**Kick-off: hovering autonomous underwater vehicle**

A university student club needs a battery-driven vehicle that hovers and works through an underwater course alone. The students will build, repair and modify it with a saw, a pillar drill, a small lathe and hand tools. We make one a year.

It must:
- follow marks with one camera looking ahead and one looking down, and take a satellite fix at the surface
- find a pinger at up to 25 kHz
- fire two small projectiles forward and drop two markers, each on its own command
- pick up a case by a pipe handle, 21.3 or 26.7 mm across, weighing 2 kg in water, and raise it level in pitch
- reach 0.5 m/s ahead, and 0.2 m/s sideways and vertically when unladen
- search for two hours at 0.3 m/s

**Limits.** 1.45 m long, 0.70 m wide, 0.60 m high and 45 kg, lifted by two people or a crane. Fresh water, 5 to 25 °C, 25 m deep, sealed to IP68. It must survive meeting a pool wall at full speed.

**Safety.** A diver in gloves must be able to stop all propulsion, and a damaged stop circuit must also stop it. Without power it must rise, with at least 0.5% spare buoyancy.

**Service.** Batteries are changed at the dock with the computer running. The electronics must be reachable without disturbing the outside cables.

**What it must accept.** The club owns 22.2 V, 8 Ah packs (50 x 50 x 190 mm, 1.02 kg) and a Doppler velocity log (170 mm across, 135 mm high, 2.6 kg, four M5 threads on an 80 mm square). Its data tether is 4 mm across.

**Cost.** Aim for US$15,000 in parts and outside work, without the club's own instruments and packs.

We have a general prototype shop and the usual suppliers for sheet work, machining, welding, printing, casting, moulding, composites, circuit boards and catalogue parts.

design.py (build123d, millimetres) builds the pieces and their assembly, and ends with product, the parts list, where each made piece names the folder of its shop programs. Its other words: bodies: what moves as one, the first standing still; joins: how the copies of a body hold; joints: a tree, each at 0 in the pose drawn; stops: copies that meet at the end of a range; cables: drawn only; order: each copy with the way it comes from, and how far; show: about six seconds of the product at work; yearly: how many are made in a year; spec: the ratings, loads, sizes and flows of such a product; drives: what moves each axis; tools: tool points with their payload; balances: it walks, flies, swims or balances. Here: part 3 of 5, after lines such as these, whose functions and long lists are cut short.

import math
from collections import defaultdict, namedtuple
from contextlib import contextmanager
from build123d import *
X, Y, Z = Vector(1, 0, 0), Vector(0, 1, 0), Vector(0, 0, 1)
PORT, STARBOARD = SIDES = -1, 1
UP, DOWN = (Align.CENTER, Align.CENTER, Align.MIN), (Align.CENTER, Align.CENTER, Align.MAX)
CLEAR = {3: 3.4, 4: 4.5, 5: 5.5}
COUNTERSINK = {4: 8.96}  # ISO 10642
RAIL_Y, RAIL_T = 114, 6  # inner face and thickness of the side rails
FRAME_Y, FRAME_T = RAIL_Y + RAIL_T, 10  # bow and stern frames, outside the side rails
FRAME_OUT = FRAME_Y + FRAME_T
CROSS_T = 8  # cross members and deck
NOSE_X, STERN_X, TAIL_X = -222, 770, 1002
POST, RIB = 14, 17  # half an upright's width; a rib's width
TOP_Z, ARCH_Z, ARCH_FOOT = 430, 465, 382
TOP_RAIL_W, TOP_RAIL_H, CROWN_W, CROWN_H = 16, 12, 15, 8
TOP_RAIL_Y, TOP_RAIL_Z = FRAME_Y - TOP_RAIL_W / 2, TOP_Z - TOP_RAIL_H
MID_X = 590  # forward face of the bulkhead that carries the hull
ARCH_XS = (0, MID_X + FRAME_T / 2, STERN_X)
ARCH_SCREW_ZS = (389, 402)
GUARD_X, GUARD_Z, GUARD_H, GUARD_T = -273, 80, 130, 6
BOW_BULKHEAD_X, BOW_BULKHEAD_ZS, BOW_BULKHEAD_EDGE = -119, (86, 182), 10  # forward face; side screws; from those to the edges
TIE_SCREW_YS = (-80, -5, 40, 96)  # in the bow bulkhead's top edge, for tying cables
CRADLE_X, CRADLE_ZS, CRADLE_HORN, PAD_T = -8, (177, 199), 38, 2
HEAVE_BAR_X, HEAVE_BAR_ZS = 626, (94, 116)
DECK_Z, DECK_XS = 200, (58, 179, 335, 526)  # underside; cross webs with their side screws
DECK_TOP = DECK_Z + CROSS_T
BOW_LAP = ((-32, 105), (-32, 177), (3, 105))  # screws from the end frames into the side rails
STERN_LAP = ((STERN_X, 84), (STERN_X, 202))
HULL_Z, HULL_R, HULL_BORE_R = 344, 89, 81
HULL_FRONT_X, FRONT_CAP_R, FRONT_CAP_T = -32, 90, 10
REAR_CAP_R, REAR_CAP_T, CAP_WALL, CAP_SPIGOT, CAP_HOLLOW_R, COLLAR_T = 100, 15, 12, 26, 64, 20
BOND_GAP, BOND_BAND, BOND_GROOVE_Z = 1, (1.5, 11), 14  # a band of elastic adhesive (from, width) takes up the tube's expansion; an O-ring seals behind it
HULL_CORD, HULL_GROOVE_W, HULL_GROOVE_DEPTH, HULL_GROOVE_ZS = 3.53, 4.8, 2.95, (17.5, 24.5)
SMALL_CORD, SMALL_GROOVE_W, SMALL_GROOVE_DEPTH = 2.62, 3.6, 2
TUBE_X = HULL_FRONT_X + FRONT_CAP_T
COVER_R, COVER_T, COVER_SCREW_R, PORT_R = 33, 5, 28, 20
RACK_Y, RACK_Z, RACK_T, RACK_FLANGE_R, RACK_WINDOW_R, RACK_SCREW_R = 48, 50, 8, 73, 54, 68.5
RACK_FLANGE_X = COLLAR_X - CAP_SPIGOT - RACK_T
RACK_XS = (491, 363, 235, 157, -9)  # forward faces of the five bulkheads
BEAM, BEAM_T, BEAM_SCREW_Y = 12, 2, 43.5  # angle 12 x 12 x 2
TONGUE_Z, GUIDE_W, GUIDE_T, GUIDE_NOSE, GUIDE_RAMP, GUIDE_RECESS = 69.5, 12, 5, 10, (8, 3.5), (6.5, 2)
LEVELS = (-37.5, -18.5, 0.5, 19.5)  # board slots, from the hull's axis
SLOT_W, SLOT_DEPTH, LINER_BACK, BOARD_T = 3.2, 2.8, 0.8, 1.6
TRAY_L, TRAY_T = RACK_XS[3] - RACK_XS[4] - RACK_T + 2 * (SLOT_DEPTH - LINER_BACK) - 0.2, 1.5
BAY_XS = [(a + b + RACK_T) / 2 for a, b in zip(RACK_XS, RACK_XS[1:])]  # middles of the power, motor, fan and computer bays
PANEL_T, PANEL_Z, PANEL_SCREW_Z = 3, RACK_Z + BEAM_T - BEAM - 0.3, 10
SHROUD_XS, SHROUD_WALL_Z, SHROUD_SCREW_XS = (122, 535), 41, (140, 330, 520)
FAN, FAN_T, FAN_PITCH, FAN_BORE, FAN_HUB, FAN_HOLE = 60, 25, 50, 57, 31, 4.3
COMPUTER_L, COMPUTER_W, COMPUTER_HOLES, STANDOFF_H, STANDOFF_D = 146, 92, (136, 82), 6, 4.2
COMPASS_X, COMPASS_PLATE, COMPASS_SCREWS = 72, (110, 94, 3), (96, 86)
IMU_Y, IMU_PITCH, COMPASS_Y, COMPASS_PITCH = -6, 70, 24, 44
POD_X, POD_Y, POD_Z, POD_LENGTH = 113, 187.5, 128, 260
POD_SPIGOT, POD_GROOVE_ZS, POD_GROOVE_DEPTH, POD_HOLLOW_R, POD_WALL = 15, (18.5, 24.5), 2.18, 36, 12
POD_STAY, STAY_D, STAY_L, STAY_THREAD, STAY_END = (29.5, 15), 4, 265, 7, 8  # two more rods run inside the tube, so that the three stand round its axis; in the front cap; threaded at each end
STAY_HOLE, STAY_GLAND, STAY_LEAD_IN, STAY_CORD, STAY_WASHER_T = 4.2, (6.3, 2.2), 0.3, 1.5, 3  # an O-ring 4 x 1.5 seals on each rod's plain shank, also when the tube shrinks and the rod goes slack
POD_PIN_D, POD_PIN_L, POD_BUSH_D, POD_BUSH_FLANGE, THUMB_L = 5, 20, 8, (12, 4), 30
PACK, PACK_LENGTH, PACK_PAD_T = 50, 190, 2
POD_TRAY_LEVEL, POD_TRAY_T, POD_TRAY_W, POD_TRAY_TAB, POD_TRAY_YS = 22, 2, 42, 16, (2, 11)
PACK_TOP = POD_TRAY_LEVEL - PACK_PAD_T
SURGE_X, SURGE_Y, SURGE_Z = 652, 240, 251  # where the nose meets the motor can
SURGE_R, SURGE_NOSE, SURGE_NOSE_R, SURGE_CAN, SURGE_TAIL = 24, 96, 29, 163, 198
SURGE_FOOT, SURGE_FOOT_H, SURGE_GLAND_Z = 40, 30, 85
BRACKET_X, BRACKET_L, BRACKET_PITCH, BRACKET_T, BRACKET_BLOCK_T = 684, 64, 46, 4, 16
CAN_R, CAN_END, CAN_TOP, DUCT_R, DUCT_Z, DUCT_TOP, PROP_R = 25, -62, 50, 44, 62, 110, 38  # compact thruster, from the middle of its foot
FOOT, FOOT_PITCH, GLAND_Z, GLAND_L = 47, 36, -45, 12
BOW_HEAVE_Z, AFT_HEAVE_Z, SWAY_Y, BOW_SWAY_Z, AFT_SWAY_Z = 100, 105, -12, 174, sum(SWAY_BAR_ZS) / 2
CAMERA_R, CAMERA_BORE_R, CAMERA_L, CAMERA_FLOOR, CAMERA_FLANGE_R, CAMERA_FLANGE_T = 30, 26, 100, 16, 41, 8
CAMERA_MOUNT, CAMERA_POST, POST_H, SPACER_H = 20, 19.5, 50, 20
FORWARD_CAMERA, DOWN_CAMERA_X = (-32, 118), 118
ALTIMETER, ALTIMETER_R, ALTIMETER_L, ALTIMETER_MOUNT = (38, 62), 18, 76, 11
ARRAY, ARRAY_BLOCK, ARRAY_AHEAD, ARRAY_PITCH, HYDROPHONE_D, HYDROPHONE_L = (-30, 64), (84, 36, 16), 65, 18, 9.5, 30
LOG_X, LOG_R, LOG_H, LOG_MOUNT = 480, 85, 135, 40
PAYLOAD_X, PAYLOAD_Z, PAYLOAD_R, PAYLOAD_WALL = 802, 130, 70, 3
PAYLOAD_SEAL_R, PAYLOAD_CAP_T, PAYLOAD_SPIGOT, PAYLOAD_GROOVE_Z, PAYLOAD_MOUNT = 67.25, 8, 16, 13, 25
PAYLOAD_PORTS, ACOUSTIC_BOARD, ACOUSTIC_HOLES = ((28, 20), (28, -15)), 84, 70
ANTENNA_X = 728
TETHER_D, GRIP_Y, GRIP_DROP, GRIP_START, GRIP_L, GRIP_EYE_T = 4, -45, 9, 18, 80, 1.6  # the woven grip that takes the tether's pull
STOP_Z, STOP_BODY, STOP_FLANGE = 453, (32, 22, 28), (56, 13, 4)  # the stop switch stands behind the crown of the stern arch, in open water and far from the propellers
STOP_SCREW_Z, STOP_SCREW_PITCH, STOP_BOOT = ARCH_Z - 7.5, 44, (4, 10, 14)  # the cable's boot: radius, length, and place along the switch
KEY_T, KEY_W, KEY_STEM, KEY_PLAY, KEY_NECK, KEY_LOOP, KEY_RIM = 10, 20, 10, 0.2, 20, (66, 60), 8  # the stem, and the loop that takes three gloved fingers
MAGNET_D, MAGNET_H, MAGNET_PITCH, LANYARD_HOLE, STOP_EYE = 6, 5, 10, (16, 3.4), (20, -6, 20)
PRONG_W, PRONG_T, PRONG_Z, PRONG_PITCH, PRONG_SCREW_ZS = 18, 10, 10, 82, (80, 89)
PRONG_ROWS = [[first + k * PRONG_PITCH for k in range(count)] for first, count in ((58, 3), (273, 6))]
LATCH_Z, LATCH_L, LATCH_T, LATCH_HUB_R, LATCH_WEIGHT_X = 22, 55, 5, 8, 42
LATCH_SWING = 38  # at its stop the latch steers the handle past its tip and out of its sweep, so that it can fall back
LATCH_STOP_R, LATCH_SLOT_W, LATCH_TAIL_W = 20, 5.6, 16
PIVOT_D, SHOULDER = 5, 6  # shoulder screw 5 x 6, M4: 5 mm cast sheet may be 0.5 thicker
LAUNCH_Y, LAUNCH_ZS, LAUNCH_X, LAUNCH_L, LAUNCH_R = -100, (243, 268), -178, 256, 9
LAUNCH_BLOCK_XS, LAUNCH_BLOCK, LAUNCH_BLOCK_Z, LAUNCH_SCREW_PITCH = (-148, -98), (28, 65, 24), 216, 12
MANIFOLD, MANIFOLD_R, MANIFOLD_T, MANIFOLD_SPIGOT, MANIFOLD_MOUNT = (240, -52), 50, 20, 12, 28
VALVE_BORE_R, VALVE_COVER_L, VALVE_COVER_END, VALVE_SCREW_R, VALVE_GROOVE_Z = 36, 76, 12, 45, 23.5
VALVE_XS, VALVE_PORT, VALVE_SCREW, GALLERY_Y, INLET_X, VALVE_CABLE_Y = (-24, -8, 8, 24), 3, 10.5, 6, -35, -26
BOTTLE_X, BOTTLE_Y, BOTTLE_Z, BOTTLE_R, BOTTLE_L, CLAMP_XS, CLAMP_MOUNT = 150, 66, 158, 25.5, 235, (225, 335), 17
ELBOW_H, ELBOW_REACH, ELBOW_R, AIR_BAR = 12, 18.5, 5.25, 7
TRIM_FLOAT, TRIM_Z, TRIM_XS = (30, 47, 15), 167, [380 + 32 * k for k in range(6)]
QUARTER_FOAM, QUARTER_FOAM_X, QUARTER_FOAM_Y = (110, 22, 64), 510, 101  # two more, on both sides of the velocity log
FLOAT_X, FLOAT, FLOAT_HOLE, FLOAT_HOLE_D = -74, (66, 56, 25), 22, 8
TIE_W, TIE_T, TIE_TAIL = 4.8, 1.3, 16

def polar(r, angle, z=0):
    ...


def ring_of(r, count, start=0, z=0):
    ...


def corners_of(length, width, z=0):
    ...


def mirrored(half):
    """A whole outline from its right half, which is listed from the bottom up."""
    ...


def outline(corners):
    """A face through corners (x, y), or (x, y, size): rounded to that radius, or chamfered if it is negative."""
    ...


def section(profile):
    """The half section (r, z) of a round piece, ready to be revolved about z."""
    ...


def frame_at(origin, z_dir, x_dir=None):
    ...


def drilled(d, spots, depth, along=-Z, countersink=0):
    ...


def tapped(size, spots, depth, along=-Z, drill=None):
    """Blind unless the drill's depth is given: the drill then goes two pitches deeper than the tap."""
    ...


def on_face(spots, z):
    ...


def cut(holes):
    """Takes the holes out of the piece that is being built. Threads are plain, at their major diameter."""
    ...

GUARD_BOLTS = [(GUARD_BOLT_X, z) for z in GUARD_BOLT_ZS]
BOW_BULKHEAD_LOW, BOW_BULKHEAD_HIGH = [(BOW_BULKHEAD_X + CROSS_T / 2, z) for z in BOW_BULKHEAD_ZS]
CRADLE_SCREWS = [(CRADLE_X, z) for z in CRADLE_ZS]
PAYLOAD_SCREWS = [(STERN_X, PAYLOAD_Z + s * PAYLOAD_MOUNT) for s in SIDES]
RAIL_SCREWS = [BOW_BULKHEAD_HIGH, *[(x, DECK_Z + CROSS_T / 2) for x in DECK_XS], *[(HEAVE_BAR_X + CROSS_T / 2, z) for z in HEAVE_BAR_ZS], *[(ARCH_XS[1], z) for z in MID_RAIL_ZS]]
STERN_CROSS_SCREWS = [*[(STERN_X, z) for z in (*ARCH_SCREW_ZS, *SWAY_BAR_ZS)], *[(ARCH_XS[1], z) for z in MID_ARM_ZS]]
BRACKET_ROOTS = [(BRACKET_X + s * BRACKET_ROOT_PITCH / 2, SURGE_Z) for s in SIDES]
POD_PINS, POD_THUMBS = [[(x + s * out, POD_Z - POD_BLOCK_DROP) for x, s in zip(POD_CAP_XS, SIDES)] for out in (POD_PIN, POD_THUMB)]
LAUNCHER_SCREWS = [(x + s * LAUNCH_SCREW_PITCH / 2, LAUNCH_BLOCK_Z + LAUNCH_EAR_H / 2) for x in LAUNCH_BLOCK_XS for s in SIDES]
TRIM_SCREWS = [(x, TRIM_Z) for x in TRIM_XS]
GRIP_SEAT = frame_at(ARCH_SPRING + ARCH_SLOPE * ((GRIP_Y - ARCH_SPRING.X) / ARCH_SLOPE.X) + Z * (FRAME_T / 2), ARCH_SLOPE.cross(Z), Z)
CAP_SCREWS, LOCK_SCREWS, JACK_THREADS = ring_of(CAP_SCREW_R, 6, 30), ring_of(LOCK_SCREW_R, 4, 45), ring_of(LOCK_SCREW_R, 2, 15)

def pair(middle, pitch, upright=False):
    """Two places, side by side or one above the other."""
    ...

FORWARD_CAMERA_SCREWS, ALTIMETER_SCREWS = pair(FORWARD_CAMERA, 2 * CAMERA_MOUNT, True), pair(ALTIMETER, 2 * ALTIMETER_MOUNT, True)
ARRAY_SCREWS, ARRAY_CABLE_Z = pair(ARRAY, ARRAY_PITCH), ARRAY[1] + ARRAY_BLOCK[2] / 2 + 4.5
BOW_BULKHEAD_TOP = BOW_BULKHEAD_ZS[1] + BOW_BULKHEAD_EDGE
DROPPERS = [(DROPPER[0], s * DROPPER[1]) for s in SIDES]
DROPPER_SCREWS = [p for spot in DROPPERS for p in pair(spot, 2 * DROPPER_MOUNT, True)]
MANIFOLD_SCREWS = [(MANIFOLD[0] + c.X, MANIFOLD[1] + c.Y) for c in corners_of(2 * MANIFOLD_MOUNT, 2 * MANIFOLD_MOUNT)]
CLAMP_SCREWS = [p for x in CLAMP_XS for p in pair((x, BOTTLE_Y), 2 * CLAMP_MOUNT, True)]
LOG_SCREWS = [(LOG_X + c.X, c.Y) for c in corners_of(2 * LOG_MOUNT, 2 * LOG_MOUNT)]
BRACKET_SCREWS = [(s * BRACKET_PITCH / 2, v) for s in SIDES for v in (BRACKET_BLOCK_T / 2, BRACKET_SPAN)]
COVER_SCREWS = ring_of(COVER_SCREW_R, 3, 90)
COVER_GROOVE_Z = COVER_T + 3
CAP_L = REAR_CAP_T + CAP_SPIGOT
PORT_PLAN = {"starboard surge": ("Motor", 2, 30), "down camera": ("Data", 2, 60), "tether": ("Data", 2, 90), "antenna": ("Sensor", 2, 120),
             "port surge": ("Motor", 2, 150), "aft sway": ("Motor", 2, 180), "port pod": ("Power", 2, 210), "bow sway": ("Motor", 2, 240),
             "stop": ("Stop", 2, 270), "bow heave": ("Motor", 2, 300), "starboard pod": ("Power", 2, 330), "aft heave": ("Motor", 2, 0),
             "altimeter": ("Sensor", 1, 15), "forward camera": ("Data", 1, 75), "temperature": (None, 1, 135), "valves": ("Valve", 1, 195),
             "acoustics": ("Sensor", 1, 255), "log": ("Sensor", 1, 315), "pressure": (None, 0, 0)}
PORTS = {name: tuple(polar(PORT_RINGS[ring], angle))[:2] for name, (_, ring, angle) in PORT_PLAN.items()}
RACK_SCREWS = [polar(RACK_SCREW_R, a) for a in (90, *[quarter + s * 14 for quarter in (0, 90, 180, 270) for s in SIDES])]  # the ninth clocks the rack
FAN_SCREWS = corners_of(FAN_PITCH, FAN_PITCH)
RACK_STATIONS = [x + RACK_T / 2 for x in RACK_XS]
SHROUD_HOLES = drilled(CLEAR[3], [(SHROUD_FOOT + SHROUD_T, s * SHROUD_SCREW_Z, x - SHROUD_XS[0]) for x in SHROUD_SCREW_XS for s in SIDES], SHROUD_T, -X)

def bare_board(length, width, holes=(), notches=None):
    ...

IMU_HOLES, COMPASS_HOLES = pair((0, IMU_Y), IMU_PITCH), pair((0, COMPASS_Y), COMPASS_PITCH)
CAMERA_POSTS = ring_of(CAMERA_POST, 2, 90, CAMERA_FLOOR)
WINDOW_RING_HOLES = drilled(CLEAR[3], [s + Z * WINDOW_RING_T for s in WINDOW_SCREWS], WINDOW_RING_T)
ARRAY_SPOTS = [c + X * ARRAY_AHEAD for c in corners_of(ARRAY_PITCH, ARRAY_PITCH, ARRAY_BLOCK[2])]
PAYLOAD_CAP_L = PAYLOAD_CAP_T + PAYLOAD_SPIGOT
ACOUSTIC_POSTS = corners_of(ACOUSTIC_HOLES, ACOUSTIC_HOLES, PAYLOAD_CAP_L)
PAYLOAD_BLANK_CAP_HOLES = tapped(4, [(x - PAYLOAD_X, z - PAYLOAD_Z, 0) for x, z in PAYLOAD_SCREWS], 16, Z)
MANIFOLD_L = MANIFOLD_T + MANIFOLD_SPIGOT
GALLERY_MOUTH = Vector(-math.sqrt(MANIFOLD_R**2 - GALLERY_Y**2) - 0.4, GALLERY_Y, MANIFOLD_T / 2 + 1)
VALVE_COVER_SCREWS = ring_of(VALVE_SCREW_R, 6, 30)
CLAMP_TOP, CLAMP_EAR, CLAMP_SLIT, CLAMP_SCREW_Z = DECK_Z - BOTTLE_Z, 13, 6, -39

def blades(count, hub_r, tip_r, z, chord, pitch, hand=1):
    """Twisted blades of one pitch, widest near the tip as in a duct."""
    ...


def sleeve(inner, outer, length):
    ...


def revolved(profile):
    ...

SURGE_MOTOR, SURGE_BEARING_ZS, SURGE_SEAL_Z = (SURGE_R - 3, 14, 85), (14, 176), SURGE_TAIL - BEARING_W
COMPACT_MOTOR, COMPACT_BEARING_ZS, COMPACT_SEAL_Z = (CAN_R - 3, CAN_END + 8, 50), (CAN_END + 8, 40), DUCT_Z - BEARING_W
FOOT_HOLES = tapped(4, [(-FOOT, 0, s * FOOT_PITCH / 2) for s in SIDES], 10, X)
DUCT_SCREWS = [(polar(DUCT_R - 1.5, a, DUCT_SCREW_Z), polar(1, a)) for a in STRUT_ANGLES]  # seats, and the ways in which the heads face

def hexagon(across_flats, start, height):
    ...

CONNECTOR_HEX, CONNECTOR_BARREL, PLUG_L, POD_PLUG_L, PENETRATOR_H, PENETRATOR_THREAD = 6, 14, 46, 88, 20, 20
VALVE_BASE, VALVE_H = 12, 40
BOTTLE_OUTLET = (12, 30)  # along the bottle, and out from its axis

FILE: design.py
def make_air_bottle():
    with BuildPart() as bottle:
        revolve(section([(0, 0), (15, 0, -2), (15, 38), (11, 38), (11, 46), (BOTTLE_R, 62, 14), (BOTTLE_R, BOTTLE_L, 8), (0, BOTTLE_L)]), Axis.Z)
        with Locations(frame_at((0, 0, BOTTLE_OUTLET[0]), Y)):
            Cylinder(5, BOTTLE_OUTLET[1], align=UP)  # the regulator's outlet
        with Locations(frame_at((0, 0, 26), X)):
            Cylinder(10, 26, align=UP)  # gauge
        with Locations(frame_at((0, 0, 26), -Y)):
            Cylinder(4, 32, align=UP)  # it is filled in place, through this nipple
        with Locations(frame_at((0, 0, 10), -Y)):
            Cylinder(8, 32, align=UP)  # the knob that shuts the air off and vents the line
        with Locations(frame_at((0, 0, BOTTLE_OUTLET[0]), -X)):
            Cylinder(6, 26, align=UP)  # safety valve on the low-pressure side
    return bottle.part


LOG_HOLES = tapped(5, corners_of(2 * LOG_MOUNT, 2 * LOG_MOUNT), 11, Z)


def make_velocity_log():
    with BuildPart() as log:
        revolve(section([(0, -PENETRATOR_H), (5, -PENETRATOR_H), (8, -10), (8, 0), (LOG_R, 0, -3), (LOG_R, LOG_H - 38, 6), (19, LOG_H), (0, LOG_H)]), Axis.Z)
        for a in (45, 135, 225, 315):  # four beams, 30 degrees from the vertical
            with Locations(frame_at(polar(52, a, LOG_H - 19), polar(0.5, a, math.cos(math.radians(30))))):
                Cylinder(27, 6)
        cut(LOG_HOLES)
    return log.part


ALTIMETER_HOLES = tapped(4, ring_of(ALTIMETER_MOUNT, 2), 10, Z)


def make_altimeter():
    """Looks ahead, as a range finder for walls and targets; the velocity log gives the height over the floor."""
    with BuildPart() as altimeter:
        revolve(section([(0, -12), (4, -12), (4, 0), (ALTIMETER_R, 0, -1), (ALTIMETER_R, ALTIMETER_L, 4), (0, ALTIMETER_L)]), Axis.Z)
        cut(ALTIMETER_HOLES)
    return altimeter.part


def make_hydrophone():
    return revolved([(0, 0), (HYDROPHONE_D / 2, 0), (HYDROPHONE_D / 2, HYDROPHONE_L, 3), (0, HYDROPHONE_L)])


PREAMPLIFIER = (32, 32, 9)


def make_preamplifier():
    with BuildPart() as box:
        with BuildSketch():
            RectangleRounded(*PREAMPLIFIER[:2], 5)
        extrude(amount=PREAMPLIFIER[2])
    return box.part


def make_camera():
    with BuildPart() as camera:
        with BuildSketch():
            RectangleRounded(29, 2 * CAMERA_POST + 7, 8)
        extrude(amount=3)
        Box(29, 29, 24, align=DOWN)
        revolve(section([(0, 0), (13, 0), (13, 12), (15, 12), (15, 31), (12, 31), (11, 28), (0, 30)]), Axis.Z)
        cut(drilled(3.2, ring_of(CAMERA_POST, 2, 90), 3, Z))
    return camera.part


def make_antenna():
    return revolved([(0, -CROWN_H), (3, -CROWN_H, -0.5), (3, 0), (6, 0), (6, 4), (3.5, 6), (3.5, 15), (6, 17), (11, 17), (11, 27, 7), (0, 27)])


STOP_HOLES = drilled(CLEAR[4], on_face(pair((0, STOP_SCREW_Z - STOP_Z), STOP_SCREW_PITCH), STOP_FLANGE[2]), STOP_FLANGE[2])


def make_stop_switch():
    width, height, length = STOP_BODY
    with BuildPart() as switch:
        with BuildSketch():
            RectangleRounded(width, height, 3)
        extrude(amount=length)
        with BuildSketch(), Locations((0, STOP_SCREW_Z - STOP_Z)):
            RectangleRounded(*STOP_FLANGE[:2], 3)
        extrude(amount=STOP_FLANGE[2])
        with Locations((0, 0, length)):
            Box(KEY_W + 2 * KEY_PLAY, KEY_T + 2 * KEY_PLAY, KEY_STEM, align=DOWN, mode=Mode.SUBTRACT)
        chamfer(switch.faces().sort_by(Axis.Z)[-1].inner_wires()[0].edges(), 1.5)
        with Locations(frame_at((0, -height / 2, STOP_BOOT[2]), -Y)):
            Cylinder(*STOP_BOOT[:2], align=UP)
        with Locations(frame_at(STOP_EYE, Y)):
            Cylinder(5, 4)
            Cylinder(LANYARD_HOLE[1] / 2, 4, mode=Mode.SUBTRACT)
        cut(STOP_HOLES)
    return switch.part


def make_computer_board():
    return bare_board(COMPUTER_L, COMPUTER_W, corners_of(*COMPUTER_HOLES))


COMPUTER_SOCKET_X, COMPUTER_SOCKET_H, COMPUTER_SOCKET_PITCH = 58, 14, (11, 15)


def make_computer_heat_sink():
    with BuildPart() as sink:
        Box(80, 58, 6, align=UP)
        with GridLocations(0, 5.2, 1, 12):
            Box(80, 0.8, 32, align=UP)
    return sink.part


def make_computer_sockets():
    with BuildPart() as sockets:
        with GridLocations(*COMPUTER_SOCKET_PITCH, 2, 4):
            Box(8, 13, COMPUTER_SOCKET_H, align=UP)
        Box(19, 58, 3, align=UP)
    return sockets.part


def flanged_box(length, width, height, pitch):
    with BuildPart() as box:
        with BuildSketch():
            RectangleRounded(pitch + 10, width, 4)
        extrude(amount=3)
        with BuildSketch():
            RectangleRounded(length, width, 3)
        extrude(amount=height)
        cut(drilled(CLEAR[3], ring_of(pitch / 2, 2), 3, Z))
    return box.part


IMU, COMPASS = (58, 56, 25), (30, 22, 9)


def make_inertial_unit():
    return flanged_box(*IMU, IMU_PITCH)


def make_compass():
    return flanged_box(*COMPASS, COMPASS_PITCH)


def make_fan_frame():
    with BuildPart() as frame:
        with BuildSketch():
            RectangleRounded(FAN, FAN, 4)
            Circle(FAN_BORE / 2, mode=Mode.SUBTRACT)
        extrude(amount=FAN_T)
        Cylinder(FAN_HUB / 2, 3, align=UP)
        with PolarLocations(FAN_BORE / 4 + 1, 3, 90):
            Box(FAN_BORE / 2, 4, 3, align=UP)
        cut(drilled(FAN_HOLE, FAN_SCREWS, FAN_T, Z))
    return frame.part


def make_fan_rotor():
    with BuildPart() as rotor:
        with Locations((0, 0, 3.2)):
            Cylinder(FAN_HUB / 2, FAN_T - 4, align=UP)
        add(blades(7, FAN_HUB / 2, FAN_BORE / 2 - 1, 14, 22, 100))
    return rotor.part


def make_battery_pack():
    with BuildPart() as pack:
        with BuildSketch():
            RectangleRounded(PACK, PACK, 5)
        extrude(amount=PACK_LENGTH)
    return pack.part


def cable_tie(loop, head, tail=0):
    """A strap drawn tight round the outline loop, with its head outside it, and what is left of its tail."""
    with BuildPart() as tie:
        with BuildSketch():
            add(outline(loop))
            offset(amount=TIE_T)
            with Locations(head):
                Rectangle(5.6, 5.6)
                if tail:
                    Rectangle(TIE_T, tail, align=(Align.CENTER, Align.MIN))
            add(outline(loop), mode=Mode.SUBTRACT)
        extrude(amount=TIE_W / 2, both=True)
    return tie.part


def make_pack_tie():
    top = POD_TRAY_LEVEL + POD_TRAY_T
    return cable_tie(mirrored([(PACK / 2, PACK_TOP - PACK, 5), (PACK / 2, PACK_TOP - 1.5), (POD_TRAY_W / 2, top)]), (PACK / 2 + 2.8, PACK_TOP - PACK + 18))


def make_float_tie():
    return cable_tie(mirrored([(FLOAT[2] / 2, -FLOAT_HOLE + 3.2), (FLOAT[2] / 2, 0), (FRAME_T / 2, RIB)]), (0, RIB + 2.8), TIE_TAIL)


def make_tether_grip():
    """A sleeve of woven wire, which tightens on the tether the harder that pulls along x; its offset eye is screwed to the arch."""
    mouth = Vector(GRIP_START, 0, GRIP_DROP)
    with BuildPart() as grip:
        Cylinder(5, GRIP_EYE_T, align=UP)
        with BuildSketch(Plane.XZ):
            add(outline([(0, 0), (8, 0), (GRIP_START + 4, GRIP_DROP - TETHER_D / 2 - 0.4), (GRIP_START + 1, GRIP_DROP - TETHER_D / 2 - 0.4), (7.6, GRIP_EYE_T), (0, GRIP_EYE_T)]))
        extrude(amount=1.2, both=True)
        with Locations(frame_at(mouth, X)):
            Cylinder(TETHER_D / 2 + 0.9, GRIP_L, align=UP)
            Cylinder(TETHER_D / 2 - 0.15, GRIP_L, align=UP, mode=Mode.SUBTRACT)
        cut(drilled(4.3, [(0, 0, 0)], GRIP_EYE_T, Z))
    return grip.part


# ==== Standard parts

def headed_screw(d, length, head, key, depth):
    with BuildPart() as screw:
        revolve(section([(0, -length), (d / 2, -length, -0.12 * d), *head, (0, head[-1][1])]), Axis.Z)
        add(hexagon(key, head[-1][1] - depth, depth), mode=Mode.SUBTRACT)
    return screw.part


def make_button_screw(d, length):  # ISO 7380
    r, k = 0.95 * d, 0.55 * d
    return headed_screw(d, length, [(d / 2, 0), (r, 0), (r, 0.15 * k), (0.8 * r, 0.85 * k, 0.5 * d), (0.42 * r, k)], {3: 2, 4: 2.5, 5: 3}[d], 0.6 * k)


def make_cap_screw(d, length):  # ISO 4762
    r = {3: 2.75, 4: 3.5, 5: 4.25}[d]
    return headed_screw(d, length, [(d / 2, 0), (r, 0), (r, d, -0.1 * d)], {3: 2.5, 4: 3, 5: 4}[d], 0.55 * d)


def make_countersunk_screw(d, length):  # ISO 10642
    r = COUNTERSINK[d] / 2
    return headed_screw(d, length, [(d / 2, d / 2 - r), (r, 0)], {3: 2, 4: 2.5}[d], 0.44 * d)


def make_set_screw(d, length):  # ISO 4026
    return headed_screw(d, length, [(d / 2, 0)], d / 2, 0.39 * length)


def make_shoulder_screw():
    return headed_screw(4, 8, [(2, -2), (1.5, -2), (1.5, 0), (PIVOT_D / 2, 0), (PIVOT_D / 2, SHOULDER), (4.5, SHOULDER), (4.5, SHOULDER + 4, -0.4)], 2.5, 2)


def make_thumb_screw():  # DIN 464, M5
    with BuildPart() as screw:
        revolve(section([(0, -THUMB_L), (2.5, -THUMB_L, -0.5), (2.5, 0), (5, 0), (5, 7.5), (10, 7.5, -0.5), (10, 11.5, -0.5), (0, 11.5)]), Axis.Z)
        with Locations((0, 0, 9.5)), PolarLocations(10, 36):
            Box(0.7, 0.7, 4, rotation=(0, 0, 45), mode=Mode.SUBTRACT)
    return screw.part


def make_lock_nut(d):  # ISO 10511
    across_flats = {3: 5.5, 4: 7}[d]
    with BuildPart() as nut:
        add(hexagon(across_flats, 0, 0.8 * d))
        Cylinder(across_flats / 2 - 0.3, d + 1, align=UP)
        Cylinder(d / 2, d + 1, align=UP, mode=Mode.SUBTRACT)
    return nut.part


def make_washer():  # ISO 7089 M4
    return sleeve(2.15, 4.5, 0.8)


def make_clinch_standoff():
    return sleeve(1.5, STANDOFF_D / 2, STANDOFF_H)


def standoff(d, height, across_flats, depth):
    with BuildPart() as post:
        add(hexagon(across_flats, 0, height))
        Cylinder(d / 2, 2 * d, align=DOWN)
        with Locations((0, 0, height)):
            Cylinder(d / 2, depth, align=DOWN, mode=Mode.SUBTRACT)
    return post.part


def make_hexagon_standoff():
    return standoff(3, POST_H, 5.5, 8)


def make_housing_standoff():
    return standoff(4, SPACER_H, 7, 11)


def make_pod_pin():  # ISO 2338
    return revolved([(0, 0), (POD_PIN_D / 2, 0, -0.5), (POD_PIN_D / 2, POD_PIN_L, -0.5), (0, POD_PIN_L)])

def make_pod_bush():
    """Pressed into the rail from inside; the thumb screw draws it against its flange."""
    r, (flange_d, flange_t) = POD_BUSH_D / 2 + 0.02, POD_BUSH_FLANGE
    return revolved([(2.5, 0.2 - RAIL_T), (r, 0.2 - RAIL_T, -0.4), (r, 0), (flange_d / 2, 0), (flange_d / 2, flange_t, -0.5), (2.5, flange_t)])


def make_key_magnet():
    return revolved([(0, 0), (MAGNET_D / 2, 0, -0.3), (MAGNET_D / 2, MAGNET_H, -0.3), (0, MAGNET_H)])


POD_ROD_L = 270


def make_tie_rod():
    return revolved([(0, -POD_ROD_L), (2, -POD_ROD_L, -0.5), (2, 0), (0, 0)])


def make_inner_tie_rod():
    """Bright bar, threaded M4 at its ends only."""
    return revolved([(0, -STAY_L), (STAY_D / 2, -STAY_L, -0.5), (STAY_D / 2, 0, -0.5), (0, 0)])


ROD_SLEEVE_L = POD_LENGTH - 2 * POD_WALL - 1


def make_rod_sleeve():
    """Glued onto the rod before the pod is shut. It keeps the steel off the pack's pouch and the leads."""
    return sleeve(2.05, 2.5, ROD_SLEEVE_L)


def make_rod_washer():
    """Shuts the O-ring's gland; the rod's thread runs out inside it."""
    return sleeve(2.15, 5, STAY_WASHER_T)


def make_o_ring(cord, seat):
    with BuildPart() as ring:
        Torus((seat + cord) / 2, cord / 2)
    return ring.part


# ==== Where each copy sits, in the order of assembly

PLACES, ORDER, JOINS, BODIES = defaultdict(list), [], [], {"frame": []}
JOINTS, STOPS, DRIVES = [], [], []
benches = [ORDER]
HERE = Location()


def xyz(v):
    return [round(c, 3) + 0.0 for c in Vector(v)]


def turned(base, way):
    return (base * Location(way)).position - base.position


def copy_of(name, place):
    PLACES[name].append(place)
    return f"{name}-{len(PLACES[name])}"


def put(copies, way=None, travel=0, base=HERE, **more):
    benches[-1].append({"put": list(copies), **({"from": xyz(turned(base, way)), "travel": travel} if way else {}), **more})
    return copies


def fit(name, place, way=None, travel=0, base=HERE, **more):
    return put([copy_of(name, base * place)], way, travel, base, **more)[0]


def fit_all(name, places, way, travel, base=HERE, **more):
    return put([copy_of(name, base * place) for place in places], way, travel, base, **more)


def screw_in(name, spots, way, base=HERE, travel=34):
    """Screws and fittings that seat at these spots, with their heads toward way."""
    return fit_all(name, [frame_at(spot, way) for spot in spots], way, travel, base)


def join(how, first, *others):
    JOINS.extend([first, other, how] for other in others)


@contextmanager
def bench(name, way=None, travel=0, base=HERE, **more):
    """What is fitted inside is built aside, and then comes in as one."""
    benches.append([])
    yield
    steps = benches.pop()
    benches[-1].append({"group": name, "steps": steps})
    put([f"@{name}"], way, travel, base, **more)


def side_plate(side, inner, thickness, z=0):
    return frame_at((0, -inner if side == PORT else inner + thickness, z), -Y, X)


def athwart(x, y=0, z=0):
    return frame_at((x, y, z), X, Y)


def side_screws(name, side, y, spots):
    return screw_in(name, [(x, side * y, z) for x, z in spots], side * Y)


def lift(z):
    return Location((0, 0, z))


def fit_rings(name, zs, base, travel=40):
    return [fit(name, lift(z), Z, travel, base) for z in zs]


def spinner(name, base, moving, motor, rated, peak, rpm):
    BODIES[name] = moving
    JOINTS.append({"name": name, "type": "hinge", "on": "frame", "moves": name, "at": xyz(base.position), "axis": xyz(turned(base, Z))})
    DRIVES.append({"joint": name, "by": motor, "rated": rated, "peak": peak, "speed": 6 * rpm})


def shot(name, copies, holder, base, way, travel):
    """A torpedo or marker: its O-ring holds it in its tube until the air comes."""
    # It then flies or falls free; the range ends a little past the mouth of its tube
    BODIES[name] = copies
    JOINTS.append({"name": name, "type": "slide", "on": "frame", "moves": name, "at": xyz(base.position), "axis": xyz(way), "range": [0, travel], "comes_out": True, "holds_by": [copies[-1], holder]})
    STOPS.append({"joint": name, "at": 0, "between": [copies[0], holder]})


ENDS = {}  # where each cable ends, and the way in which it leaves


def lead(name, base, spot, way):
    ENDS[name] = ((base * Location(spot)).position, turned(base, way))


def fit_compact_thruster(name, foot, out, axis):
    """Stands on the plate at foot, toward out, and is screwed on from behind the plate."""
    base = frame_at(Vector(foot) + out * FOOT, axis, out)
    housing, stator, armature, propeller, nut = [copy_of(n, base) for n in ("Thruster housing", "Thruster stator", "Thruster armature", "Thruster propeller", "Propeller nut")]
    inner = [*[copy_of("Thruster bearing", base * lift(z)) for z in COMPACT_BEARING_ZS], copy_of("Thruster seal", base * lift(COMPACT_SEAL_Z))]
    outer = [*[copy_of("Duct screw", base * frame_at(*seat)) for seat in DUCT_SCREWS], copy_of("Gland nut", base * frame_at((CAN_R, 0, GLAND_Z), X))]
    put([housing, stator, armature, propeller, nut, *inner, *outer], out, 120)
    screw_in("Screw M4x16", [h.at - X * CROSS_T for h in FOOT_HOLES], -X, base)
    spinner(name, base, [armature, propeller, nut], [stator, armature], 0.13, 0.22, 3000)
    lead(name, base, (CAN_R + GLAND_L, 0, GLAND_Z), X)


def fit_surge_thruster(side, name):
    root = frame_at((BRACKET_X, side * FRAME_OUT, SURGE_Z), side * Y, X)
    fit("Bracket block", root, side * Y, 40)
    side_screws("Cap screw M5x25", side, FRAME_OUT + BRACKET_BLOCK_T, BRACKET_ROOTS)
    for up in (-1, 1):
        z = SURGE_Z + up * SURGE_FOOT_H / 2
        fit("Bracket plate", frame_at((BRACKET_X, side * FRAME_OUT, z - BRACKET_T * (up < 0)), Z, side * X), side * Y, 100)
        screw_in("Screw M4x12", [(BRACKET_X + u, side * (FRAME_OUT + v), z + up * BRACKET_T) for u, v in BRACKET_SCREWS[::2]], up * Z)
    base = frame_at((SURGE_X, side * SURGE_Y, SURGE_Z), X, side * Y)
    housing, nose, stator, armature, propeller = [copy_of(n, base) for n in ("Surge housing", "Surge nose", "Surge stator", "Surge armature", f"{name.capitalize()} propeller")]
    inner = [*[copy_of("Surge bearing", base * lift(z)) for z in SURGE_BEARING_ZS], copy_of("Surge seal", base * lift(SURGE_SEAL_Z))]
    put([housing, nose, stator, armature, propeller, *inner], side * Y, 100)
    for up in (-1, 1):
        screw_in("Screw M4x12", [(BRACKET_X + u, side * (FRAME_OUT + v), SURGE_Z + up * (SURGE_FOOT_H / 2 + BRACKET_T)) for u, v in BRACKET_SCREWS[1::2]], up * Z)
    spinner(name, base, [armature, propeller], [stator, armature], 0.29, 0.4, 2200)
    lead(name, base, (-SURGE_R - GLAND_L, 0, SURGE_GLAND_Z), -X)


def fit_connectors(kinds, base, way=Z):
    """kinds: by the spots at which they seat."""
    for kind in dict.fromkeys(kinds.values()):
        screw_in(f"{kind} connector", [spot for spot in kinds if kinds[spot] == kind], way, base, 60)


def fit_plugs(kinds, base, way=Z):
    for kind in dict.fromkeys(kinds.values()):
        screw_in(f"{kind} plug", [Vector(spot) + way * CONNECTOR_HEX for spot in kinds if kinds[spot] == kind], way, base, 50)


def fit_camera(name, base, stand_off=0):
    with bench(name, Z, 130, base):
        fit("Camera housing", HERE, base=base)
        screw_in("Penetrator", [(0, 0, 0)], -Z, base)
        if stand_off:
            screw_in("Housing standoff", ring_of(CAMERA_MOUNT, 2), -Z, base)
        screw_in("Hexagon standoff", CAMERA_POSTS, Z, base, 100)
        fit("Camera", lift(CAMERA_FLOOR + POST_H), Z, 70, base)
        screw_in("Screw M3x8", [s + Z * (POST_H + 3) for s in CAMERA_POSTS], Z, base, 50)
        fit_rings("Window O-ring", [CAMERA_L - SMALL_GROOVE_DEPTH + SMALL_CORD / 2], base)
        fit("Camera window", lift(CAMERA_L), Z, 20, base)
        fit("Window ring", lift(CAMERA_L), Z, 20, base)
        screw_in("Cap screw M3x16", [h.at + Z * CAMERA_L for h in WINDOW_RING_HOLES], Z, base)
    screw_in("Screw M4x16", ring_of(CAMERA_MOUNT, 2, z=-stand_off - CROSS_T), -Z, base)
    lead(name, base, (0, 0, -PENETRATOR_H), -Z)
    ENDS[f"{name} inside"] = [(base * lift(z)).position for z in (PENETRATOR_THREAD, CAMERA_FLOOR + POST_H - 24)]


def fit_elbow(name, spot, way):
    base = frame_at(spot, Z, way)
    fit("Elbow", base, Z, 30)
    lead(name, base, (ELBOW_REACH - 4, 0, ELBOW_H), X)


def fit_side_rail(name, side):
    """With the pins on which its pod is hung, and the bushes for the thumb screws."""
    rail = fit(name, side_plate(side, RAIL_Y, RAIL_T))
    join("press", rail, *screw_in("Pod pin", [(x, side * RAIL_Y, z) for x, z in POD_PINS], side * Y), *screw_in("Pod bush", [(x, side * RAIL_Y, z) for x, z in POD_THUMBS], -side * Y))


def deck_screws(name, spots):
    screw_in(name, on_face(spots, DECK_TOP), Z)


# The deck, and what hangs under it
fit("Deck", lift(DECK_Z))
clamps = fit_all("Bottle clamp", [athwart(x - CROSS_T / 2, BOTTLE_Y, BOTTLE_Z) for x in CLAMP_XS], -Z, 100)
deck_screws("Screw M4x16", CLAMP_SCREWS)
join("clamp", fit("Air bottle", athwart(BOTTLE_X, BOTTLE_Y, BOTTLE_Z), -X, 360), *clamps)
screw_in("Cap screw M4x25", [(x, BOTTLE_Y + CLAMP_EAR, BOTTLE_Z + CLAMP_SCREW_Z) for x in CLAMP_XS], Y)
VALVE_BOX = frame_at((*MANIFOLD, DECK_Z), -Z, X)
with bench("valve box", -Z, 130):
    fit("Manifold", VALVE_BOX)
    screw_in("Gallery plug", [GALLERY_MOUTH + X * 0.4], -X, VALVE_BOX)
    screw_in("Penetrator", [(0, VALVE_CABLE_Y, 0)], -Z, VALVE_BOX)
    fit_all("Valve", [Location((x, 0, MANIFOLD_L)) for x in VALVE_XS], Z, 50, VALVE_BOX)
    screw_in("Cap screw M3x20", [(x, s * VALVE_SCREW, MANIFOLD_L + VALVE_BASE) for x in VALVE_XS for s in SIDES], Z, VALVE_BOX, 60)
    fit_rings("Manifold O-ring", [VALVE_GROOVE_Z + SMALL_GROOVE_W / 2], VALVE_BOX, 60)
    fit("Valve cover", lift(MANIFOLD_T), Z, 70, VALVE_BOX)
    screw_in("Cap screw M4x20", [s + Z * (MANIFOLD_T + 8) for s in VALVE_COVER_SCREWS], Z, VALVE_BOX, 90)
    screw_in("Relief valve", [(0, 0, MANIFOLD_T + VALVE_COVER_L)], Z, VALVE_BOX)
    fit_elbow("air in", (MANIFOLD[0] + INLET_X, MANIFOLD[1] - GALLERY_Y, DECK_Z), Y)
    for k, x in enumerate(VALVE_XS):
        fit_elbow(f"air {k + 1}", (MANIFOLD[0] + x, MANIFOLD[1] + VALVE_PORT, DECK_Z), -Y)
deck_screws("Screw M4x20", MANIFOLD_SCREWS)
lead("valves", VALVE_BOX, (0, VALVE_CABLE_Y, -PENETRATOR_H), -Z)
fit("Velocity log", frame_at((LOG_X, 0, DECK_Z), -Z, X), -Z, 170)
deck_screws("Screw M5x16", LOG_SCREWS)
lead("log", HERE, (LOG_X, 0, DECK_Z + PENETRATOR_H), Z)
join("glue", "Deck-1", *fit_all("Quarter foam block", [Location((QUARTER_FOAM_X, s * QUARTER_FOAM_Y, DECK_Z)) for s in SIDES], -Z, 150))
fit_camera("down camera", frame_at((DOWN_CAMERA_X, 0, DECK_Z), -Z, X))
DROPPER_PLACES = [frame_at((*spot, DECK_Z), -Z, Y) for spot in DROPPERS]
droppers = fit_all("Dropper", DROPPER_PLACES, -Z, 120)
deck_screws("Screw M4x20", DROPPER_SCREWS)
for k, spot in enumerate(DROPPERS):
    fit_elbow(f"dropper {k + 1}", (*spot, DECK_TOP), X)

# The side rails, with the grabber and the cross members between them
with bench("port side rail", -Y, 60):
    fit_side_rail("Port side rail", PORT)
    prong_y = PRONG_T - RAIL_Y
    for row in PRONG_ROWS:
        fit_all("Prong", [frame_at((x, prong_y, 0), -Y, X) for x in row], Y, 30)
        side_screws("Screw M4x16", PORT, FRAME_Y, [(x, z) for x in row for z in PRONG_SCREW_ZS])
        latch_y = prong_y + (SHOULDER - LATCH_T) / 2
        latches = fit_all("Latch", [frame_at((x, latch_y + LATCH_T, LATCH_Z), -Y, X) for x in row[1:]], Y, 30)
        screw_in("Shoulder screw", [(x, prong_y, LATCH_Z) for x in row[1:]], Y)
        stops = screw_in("Shoulder screw", [(x, prong_y, LATCH_Z + LATCH_STOP_R) for x in row[1:]], Y)
        weights = screw_in("Screw M4x12", [(x - LATCH_WEIGHT_X, latch_y, LATCH_Z) for x in row[1:]], -Y)
        nuts = screw_in("Lock nut M4", [(x - LATCH_WEIGHT_X, latch_y + LATCH_T, LATCH_Z) for x in row[1:]], Y)
        for x, stop, latch, weight, nut in zip(row[1:], stops, latches, weights, nuts):
            name = latch.lower().replace("-", " ")
            BODIES[name] = [latch, weight, nut]
            JOINTS.append({"name": name, "type": "hinge", "on": "frame", "moves": name, "at": [x, prong_y, LATCH_Z], "axis": [0, 1, 0], "range": [0, LATCH_SWING]})
            STOPS.extend({"joint": name, "at": end, "between": [latch, stop]} for end in (0, LATCH_SWING))
side_screws("Screw M4x16", PORT, FRAME_Y, RAIL_SCREWS[1:5])
BOW_BULKHEAD_AFT = BOW_BULKHEAD_X + CROSS_T
with bench("bow bulkhead", Y, 260):
    join("glue", fit("Bow bulkhead", athwart(BOW_BULKHEAD_X)), fit("Cable bush", athwart(BOW_BULKHEAD_AFT, ARRAY[0], ARRAY_CABLE_Z), X, 20))
    screw_in("Screw M3x6", [(BOW_BULKHEAD_X + CROSS_T / 2, y, BOW_BULKHEAD_TOP) for y in TIE_SCREW_YS], Z)
    fit_compact_thruster("bow sway", (BOW_BULKHEAD_X, SWAY_Y, BOW_SWAY_Z), -X, Y)
    with bench("hydrophones", -X, 100):
        array = frame_at((BOW_BULKHEAD_X, ARRAY[0], ARRAY[1] - ARRAY_BLOCK[2] / 2), Z, -X)
        block = fit("Hydrophone block", array)
        join("glue", block, *fit_all("Hydrophone", [frame_at(s, -Z) for s in ARRAY_SPOTS], Z, 40, array))
        # The hydrophones' short leads lie in the potting between block and preamplifier
        join("glue", block, fit("Preamplifier", Location((ARRAY_AHEAD, 0, ARRAY_BLOCK[2])), Z, 20, array))
    screw_in("Screw M4x16", [(BOW_BULKHEAD_AFT, *s) for s in ARRAY_SCREWS], X)
    lead("hydrophones", HERE, (BOW_BULKHEAD_X - ARRAY_AHEAD + PREAMPLIFIER[0] / 2, ARRAY[0], ARRAY_CABLE_Z), X)
    fit("Altimeter", frame_at((BOW_BULKHEAD_X, *ALTIMETER), -X, Z), -X, 100)
    screw_in("Screw M4x16", [(BOW_BULKHEAD_AFT, *s) for s in ALTIMETER_SCREWS], X)
    lead("altimeter", HERE, (BOW_BULKHEAD_X + 12, *ALTIMETER), X)
    fit_compact_thruster("bow heave", (BOW_BULKHEAD_AFT, 0, BOW_HEAVE_Z), X, Z)
    fit_camera("forward camera", frame_at((BOW_BULKHEAD_X - SPACER_H, *FORWARD_CAMERA), -X, Z), SPACER_H)
with bench("heave bar", Y, 260):
    fit("Heave bar", athwart(HEAVE_BAR_X))
    fit_compact_thruster("aft heave", (HEAVE_BAR_X + CROSS_T, 0, AFT_HEAVE_Z), X, Z)
fit("Mid bulkhead", athwart(MID_X), Z, 300)
side_screws("Screw M4x16", PORT, FRAME_Y, [RAIL_SCREWS[0], *RAIL_SCREWS[5:]])
with bench("starboard side rail", Y, 60):
    fit_side_rail("Starboard side rail", STARBOARD)
side_screws("Screw M4x16", STARBOARD, FRAME_Y, RAIL_SCREWS)

# The payload housing, the bow and stern frames, and what is screwed on through them.
# The housing stands off the starboard rail by its connectors' height: unplugged, it slides out aft between the stern frames.
PAYLOAD = frame_at((PAYLOAD_X, RAIL_Y - SPACER_H, PAYLOAD_Z), -Y, X)
PAYLOAD_CONNECTORS = dict(zip(on_face(PAYLOAD_PORTS, 0), ("Sensor", "Data")))
with bench("payload housing", X, 290):
    ring_z = PAYLOAD_GROOVE_Z + HULL_GROOVE_W / 2
    fit("Payload cable cap", PAYLOAD)
    screw_in("Hexagon standoff", ACOUSTIC_POSTS, Z, PAYLOAD)
    fit("Acoustics board", lift(PAYLOAD_CAP_L + POST_H), Z, 20, PAYLOAD)
    screw_in("Screw M3x6", [s + Z * (POST_H + BOARD_T) for s in ACOUSTIC_POSTS], Z, PAYLOAD)
    fit_rings("Payload O-ring", [ring_z], PAYLOAD, 80)
    fit("Payload tube", lift(PAYLOAD_CAP_T), Z, 90, PAYLOAD)
    with bench("payload lid", Z, 40, PAYLOAD):
        lid = frame_at((PAYLOAD_X, -RAIL_Y, PAYLOAD_Z), Y, X)
        fit("Payload blank cap", lid)
        fit_rings("Payload O-ring", [ring_z], lid)
    fit_connectors(PAYLOAD_CONNECTORS, PAYLOAD, -Z)
    screw_in("Housing standoff", [h.at for h in PAYLOAD_BLANK_CAP_HOLES], -Z, PAYLOAD)
for name, spot in zip(("acoustics", "hydrophones aft"), PAYLOAD_PORTS):
    lead(name, PAYLOAD, (*spot, -CONNECTOR_HEX - PLUG_L), -Z)
for side in SIDES:
    fit("Bow frame", side_plate(side, FRAME_Y, FRAME_T), side * Y, 40)
    side_screws("Screw M4x16", side, FRAME_OUT, BOW_LAP)
    side_screws("Screw M4x25", side, FRAME_OUT, [BOW_BULKHEAD_LOW])
    fit("Stern frame", side_plate(side, FRAME_Y, FRAME_T), side * Y, 40)
    side_screws("Screw M4x14", side, FRAME_OUT, STERN_LAP)
    side_screws("Screw M4x20", side, FRAME_OUT, STERN_CROSS_SCREWS[4:])
with bench("cradle", Z, 300):
    join("glue", fit("Cradle", athwart(CRADLE_X - CROSS_T / 2)), fit("Cradle pad", athwart(CRADLE_X - CROSS_T / 2, 0, HULL_Z), Z, 30))
with bench("sway bar", Z, 260):
    fit("Sway bar", athwart(STERN_X - CROSS_T / 2))
    fit_compact_thruster("aft sway", (STERN_X + CROSS_T / 2, SWAY_Y, AFT_SWAY_Z), X, Y)
fit("Guard", lift(GUARD_Z), -X, 120)
for side in SIDES:
    side_screws("Screw M4x25", side, FRAME_OUT, CRADLE_SCREWS)
    side_screws("Screw M4x30" if side == PORT else "Screw M4x25", side, FRAME_OUT, PAYLOAD_SCREWS)
    side_screws("Screw M4x30", side, FRAME_OUT, GUARD_BOLTS)
    side_screws("Screw M4x20", side, FRAME_OUT, STERN_CROSS_SCREWS[2:4])
    screw_in("Washer", [(x, side * (RAIL_Y - GUARD_T), z) for x, z in GUARD_BOLTS], -side * Y, travel=10)
    for x, z in GUARD_BOLTS:  # each nut comes past the camera and the duct by the free side
        up = 1 if z > (FORWARD_CAMERA[1] if side == PORT else BOW_SWAY_Z) else -1
        fit("Lock nut M4", frame_at((x, side * (RAIL_Y - GUARD_T - 0.8), z), -side * Y), path=[[0, -side * 8.5, 0], [0, 0, up * 130]])
fit_plugs(PAYLOAD_CONNECTORS, PAYLOAD, -Z)

# The rack is built on the rear cap, and the cap is bolted to the mid bulkhead
CAP = frame_at((MID_X, 0, HULL_Z), -X, -Y)
RACK_BOARDS = {  # piece, bay and level
    "merge": ("Merge board", 0, 0), "distribution": ("Distribution board", 0, 1), "serial": ("Serial board", 0, 2), "depth": ("Depth board", 0, 3),
    "bow": ("Thruster board", 1, 0), "aft": ("Thruster board", 1, 1), "surge": ("Thruster board", 1, 2), "valve": ("Valve board", 1, 3)}
LINED = {0: LEVELS, 1: LEVELS, 3: LEVELS[:1]}  # the slots in use, by bay
COMPUTER_Z = HULL_Z + LEVELS[0] - TRAY_T / 2 + STANDOFF_H
COMPASS_Z = HULL_Z + RACK_Z + BEAM_T
CAP_FACE = athwart(MID_X, 0, HULL_Z)
CAP_CONNECTORS = [{(*PORTS[name], 0): kind for name, (kind, on, _) in PORT_PLAN.items() if kind and on == ring} for ring in (1, 2)]
FAN_XS = (RACK_XS[2] - FAN_T / 2, RACK_XS[3] + RACK_T + FAN_T / 2)
with bench("rack", path=[[-50, 0, 0], [0, 0, 260]]):
    fit("Rear cap", CAP)
    for name, port in (("Pressure sensor", "pressure"), ("Temperature probe", "temperature")):
        screw_in(name, [(*PORTS[port], 0)], Z, CAP_FACE, 60)
    for ring in CAP_CONNECTORS:
        fit_connectors(ring, CAP_FACE)
    fit_rings("Hull O-ring", [z + HULL_GROOVE_W / 2 for z in HULL_GROOVE_ZS], CAP)
    fit("Rack flange", athwart(RACK_FLANGE_X, 0, HULL_Z), -X, 30)
    screw_in("Cap screw M4x16", [s + Z * (CAP_L + RACK_T) for s in RACK_SCREWS], Z, CAP)
    for turn, (u, v) in enumerate(((-1, -1), (1, -1), (1, 1), (-1, 1))):
        fit("Rack beam", Location((0, u * (RACK_Y + BEAM_T), HULL_Z + v * (RACK_Z + BEAM_T)), (90 * turn, 0, 0)), u * Y, 40)
    for k, x in enumerate((RACK_FLANGE_X, *RACK_XS)):
        if k:
            with bench(f"bulkhead {k}", -X, x + 80):
                bulkhead = fit("Rack bulkhead", athwart(x, 0, HULL_Z))
                for bay, face, out in ((k - 2, x + RACK_T, X), (k - 1, x, -X)):
                    if bay in LINED:
                        join("glue", bulkhead, *fit_all("Slot liner", [frame_at(Vector(face, 0, HULL_Z + level) - out * SLOT_DEPTH, Z, out) for level in LINED[bay]], out, 10))
                    if bay == 2:  # one fan blows aft over the power boards, the other forward over the computer
                        fan = frame_at((face, 0, HULL_Z), out, Y)
                        frame, rotor = put([copy_of("Fan frame", fan), copy_of("Fan rotor", fan)], out, 30)
                        screw_in("Cap screw M3x30", [s + Z * FAN_T for s in FAN_SCREWS], Z, fan)
                        spinner("aft fan" if out == -X else "forward fan", fan, [rotor], [frame, rotor], 0.002, 0.004, 4500)
        for up in (-1, 1):
            screw_in("Screw M3x8", [(x + RACK_T / 2, s * BEAM_SCREW_Y, HULL_Z + up * (RACK_Z + BEAM_T)) for s in SIDES], up * Z)
    for name, bay, level in RACK_BOARDS.values():
        fit(name, Location((BAY_XS[bay], 0, HULL_Z + LEVELS[level] - BOARD_T / 2)), -Y, 130)
    with bench("computer", -Y, 130):
        tray = fit("Computer tray", Location((BAY_XS[3], 0, COMPUTER_Z - STANDOFF_H)))
        join("press", tray, *fit_all("Clinch standoff", [Location(c + X * BAY_XS[3]) for c in corners_of(*COMPUTER_HOLES, COMPUTER_Z - STANDOFF_H)], -Z, 12))
        board, sink, _ = put([copy_of("Computer board", Location((BAY_XS[3], 0, COMPUTER_Z))), copy_of("Computer heat sink", Location((BAY_XS[3] - 18, 0, COMPUTER_Z + BOARD_T))),
                              copy_of("Computer sockets", Location((BAY_XS[3] + COMPUTER_SOCKET_X, 0, COMPUTER_Z + BOARD_T)))], Z, 40)
        join("glue", board, sink)  # it comes mounted, by whatever its maker uses
        screw_in("Screw M3x6", [c + X * BAY_XS[3] for c in corners_of(*COMPUTER_HOLES, COMPUTER_Z + BOARD_T)], Z)
    with bench("compass plate", Z, 60):
        plate = Location((COMPASS_X, 0, COMPASS_Z))
        fit("Compass plate", plate)
        fit("Inertial unit", frame_at((0, IMU_Y, 0), -Z, X), -Z, 30, plate)
        screw_in("Screw M3x6", on_face(IMU_HOLES, -3), -Z, plate)
        fit("Compass", Location((0, COMPASS_Y, COMPASS_PLATE[2])), Z, 20, plate)
        screw_in("Screw M3x6", on_face(COMPASS_HOLES, COMPASS_PLATE[2] + 3), Z, plate)
    screw_in("Screw M3x10", corners_of(*COMPASS_SCREWS, COMPASS_PLATE[2]), Z, plate)
    for spot in corners_of(*COMPASS_SCREWS, -BEAM_T):
        fit("Lock nut M3", frame_at(spot, -Z), base=plate, path=[[0, 0, -12], [0, math.copysign(40, spot.Y), 0]])
    for side in SIDES:
        fit("Retaining panel", side_plate(side, RACK_Y, PANEL_T, HULL_Z), side * Y, 40)
        side_screws("Screw M3x8", side, RACK_Y + PANEL_T, [(x, HULL_Z + PANEL_SCREW_Z) for x in RACK_STATIONS])
        fit("Hull guide", frame_at((0, 0, HULL_Z + side * TONGUE_Z), side * Z, X), side * Z, 40)
        screw_in("Screw M3x8", [(x, 0, HULL_Z + side * (TONGUE_Z + GUIDE_T - GUIDE_RECESS[1])) for x in RACK_STATIONS], side * Z)
        shroud = frame_at((SHROUD_XS[0], 0, HULL_Z), X, side * Y)
        fit("Wire cover", shroud, side * Y, 40)
        screw_in("Screw M3x6", [h.at for h in SHROUD_HOLES], X, shroud)
screw_in("Cap screw M4x20", [s - Z * FRAME_T for s in CAP_SCREWS], -Z, CAP)
for ring in CAP_CONNECTORS:
    fit_plugs(ring, CAP_FACE)

# The top of the frame
for x in (0, STERN_X):
    fit("Arch", athwart(x - FRAME_T / 2), Z, 100)
    for side in SIDES:
        side_screws("Screw M4x20", side, FRAME_OUT, [(x, z) for z in ARCH_SCREW_ZS])
for side in SIDES:
    fit("Top rail", Location((0, side * TOP_RAIL_Y, TOP_RAIL_Z)), Z, 60)
    screw_in("Screw M4x20", [(x, side * TOP_RAIL_Y, TOP_Z) for x in ARCH_XS], Z)
fit("Crown rail", lift(ARCH_Z), Z, 30)
screw_in("Screw M4x16", [(x, 0, ARCH_Z + CROWN_H) for x in ARCH_XS], Z)
screw_in("Antenna", [(ANTENNA_X, 0, ARCH_Z + CROWN_H)], Z)
lead("antenna", HERE, (ANTENNA_X, CROWN_W / 2 + 1.7, ARCH_Z + CROWN_H + 17), -Z)
STOP = athwart(STERN_X + FRAME_T / 2, 0, STOP_Z)
stop_switch = fit("Stop switch", STOP, X, 40)
screw_in("Screw M4x12", [h.at for h in STOP_HOLES], Z, STOP)
lead("stop", STOP, (0, -STOP_BODY[1] / 2 - STOP_BOOT[1], STOP_BOOT[2]), -Y)
GRIP = athwart(STERN_X - FRAME_T / 2) * GRIP_SEAT
fit("Tether grip", HERE, Z, 20, GRIP)
for name, z in (("Washer", GRIP_EYE_T), ("Screw M4x12", GRIP_EYE_T + 0.8)):
    fit(name, lift(z), base=GRIP, path=[xyz(turned(GRIP, Z * 16)), [-30, 0, 0], [0, 0, 130]])
fit_surge_thruster(PORT, "port surge")
fit_surge_thruster(STARBOARD, "starboard surge")

# The launcher, on the port bow
fit_all("Launcher block", [athwart(x - LAUNCH_BLOCK[2] / 2, -RAIL_Y, LAUNCH_BLOCK_Z) for x in LAUNCH_BLOCK_XS], Z, 200)
side_screws("Screw M4x16", PORT, FRAME_Y, LAUNCHER_SCREWS)

launch_tubes = fit_all("Launch tube", [athwart(LAUNCH_X, LAUNCH_Y, z) for z in LAUNCH_ZS], -X, 380)
screw_in("Set screw M4x5", [(x, LAUNCH_BLOCK[0] - RAIL_Y, z) for x in LAUNCH_BLOCK_XS for z in LAUNCH_ZS], Y, travel=12)
screw_in("Breech fitting", [(LAUNCH_X + LAUNCH_L, LAUNCH_Y, z) for z in LAUNCH_ZS], X)

# The hull slides over the rack from the bow, and is locked from behind
with bench("hull", -X, 900):
    front = athwart(HULL_FRONT_X, 0, HULL_Z)
    tube = fit("Hull tube", athwart(TUBE_X, 0, HULL_Z))
    for name, place, shoulder in (("Front cap", front, FRONT_CAP_T), ("Rear collar", CAP * lift(REAR_CAP_T), COLLAR_T)):
        with bench(name.lower(), -Z, 40, place):
            join("glue", tube, fit(name, place))
            fit_rings("Bond O-ring", [shoulder + BOND_GROOVE_Z + SMALL_GROOVE_W / 2], place)
    cover = front * lift(-COVER_T)
    with bench("port cover", -X, 30):
        fit("Port cover", cover)
        fit_rings("Cover O-ring", [COVER_GROOVE_Z + SMALL_GROOVE_W / 2], cover)
    screw_in("Screw M3x10", COVER_SCREWS, -Z, cover)
    screw_in("Vent plug", [(0, 0, 0)], -Z, cover)
for spot in LOCK_SCREWS:
    fit("Cap screw M4x30", frame_at(spot, -Z), base=CAP, path=[[60, 0, 0], [0, -math.copysign(260, spot.X), 0]])

# The trim floats and the battery pods
fit_all("Trim float", [frame_at((x, -FRAME_Y, TRIM_Z), -Y, X) for x in TRIM_XS], -Y, 40)
side_screws("Float screw", PORT, FRAME_Y + TRIM_FLOAT[2], TRIM_SCREWS)
POD_PLACES = {side: athwart(POD_X, side * POD_Y, POD_Z) for side in SIDES}
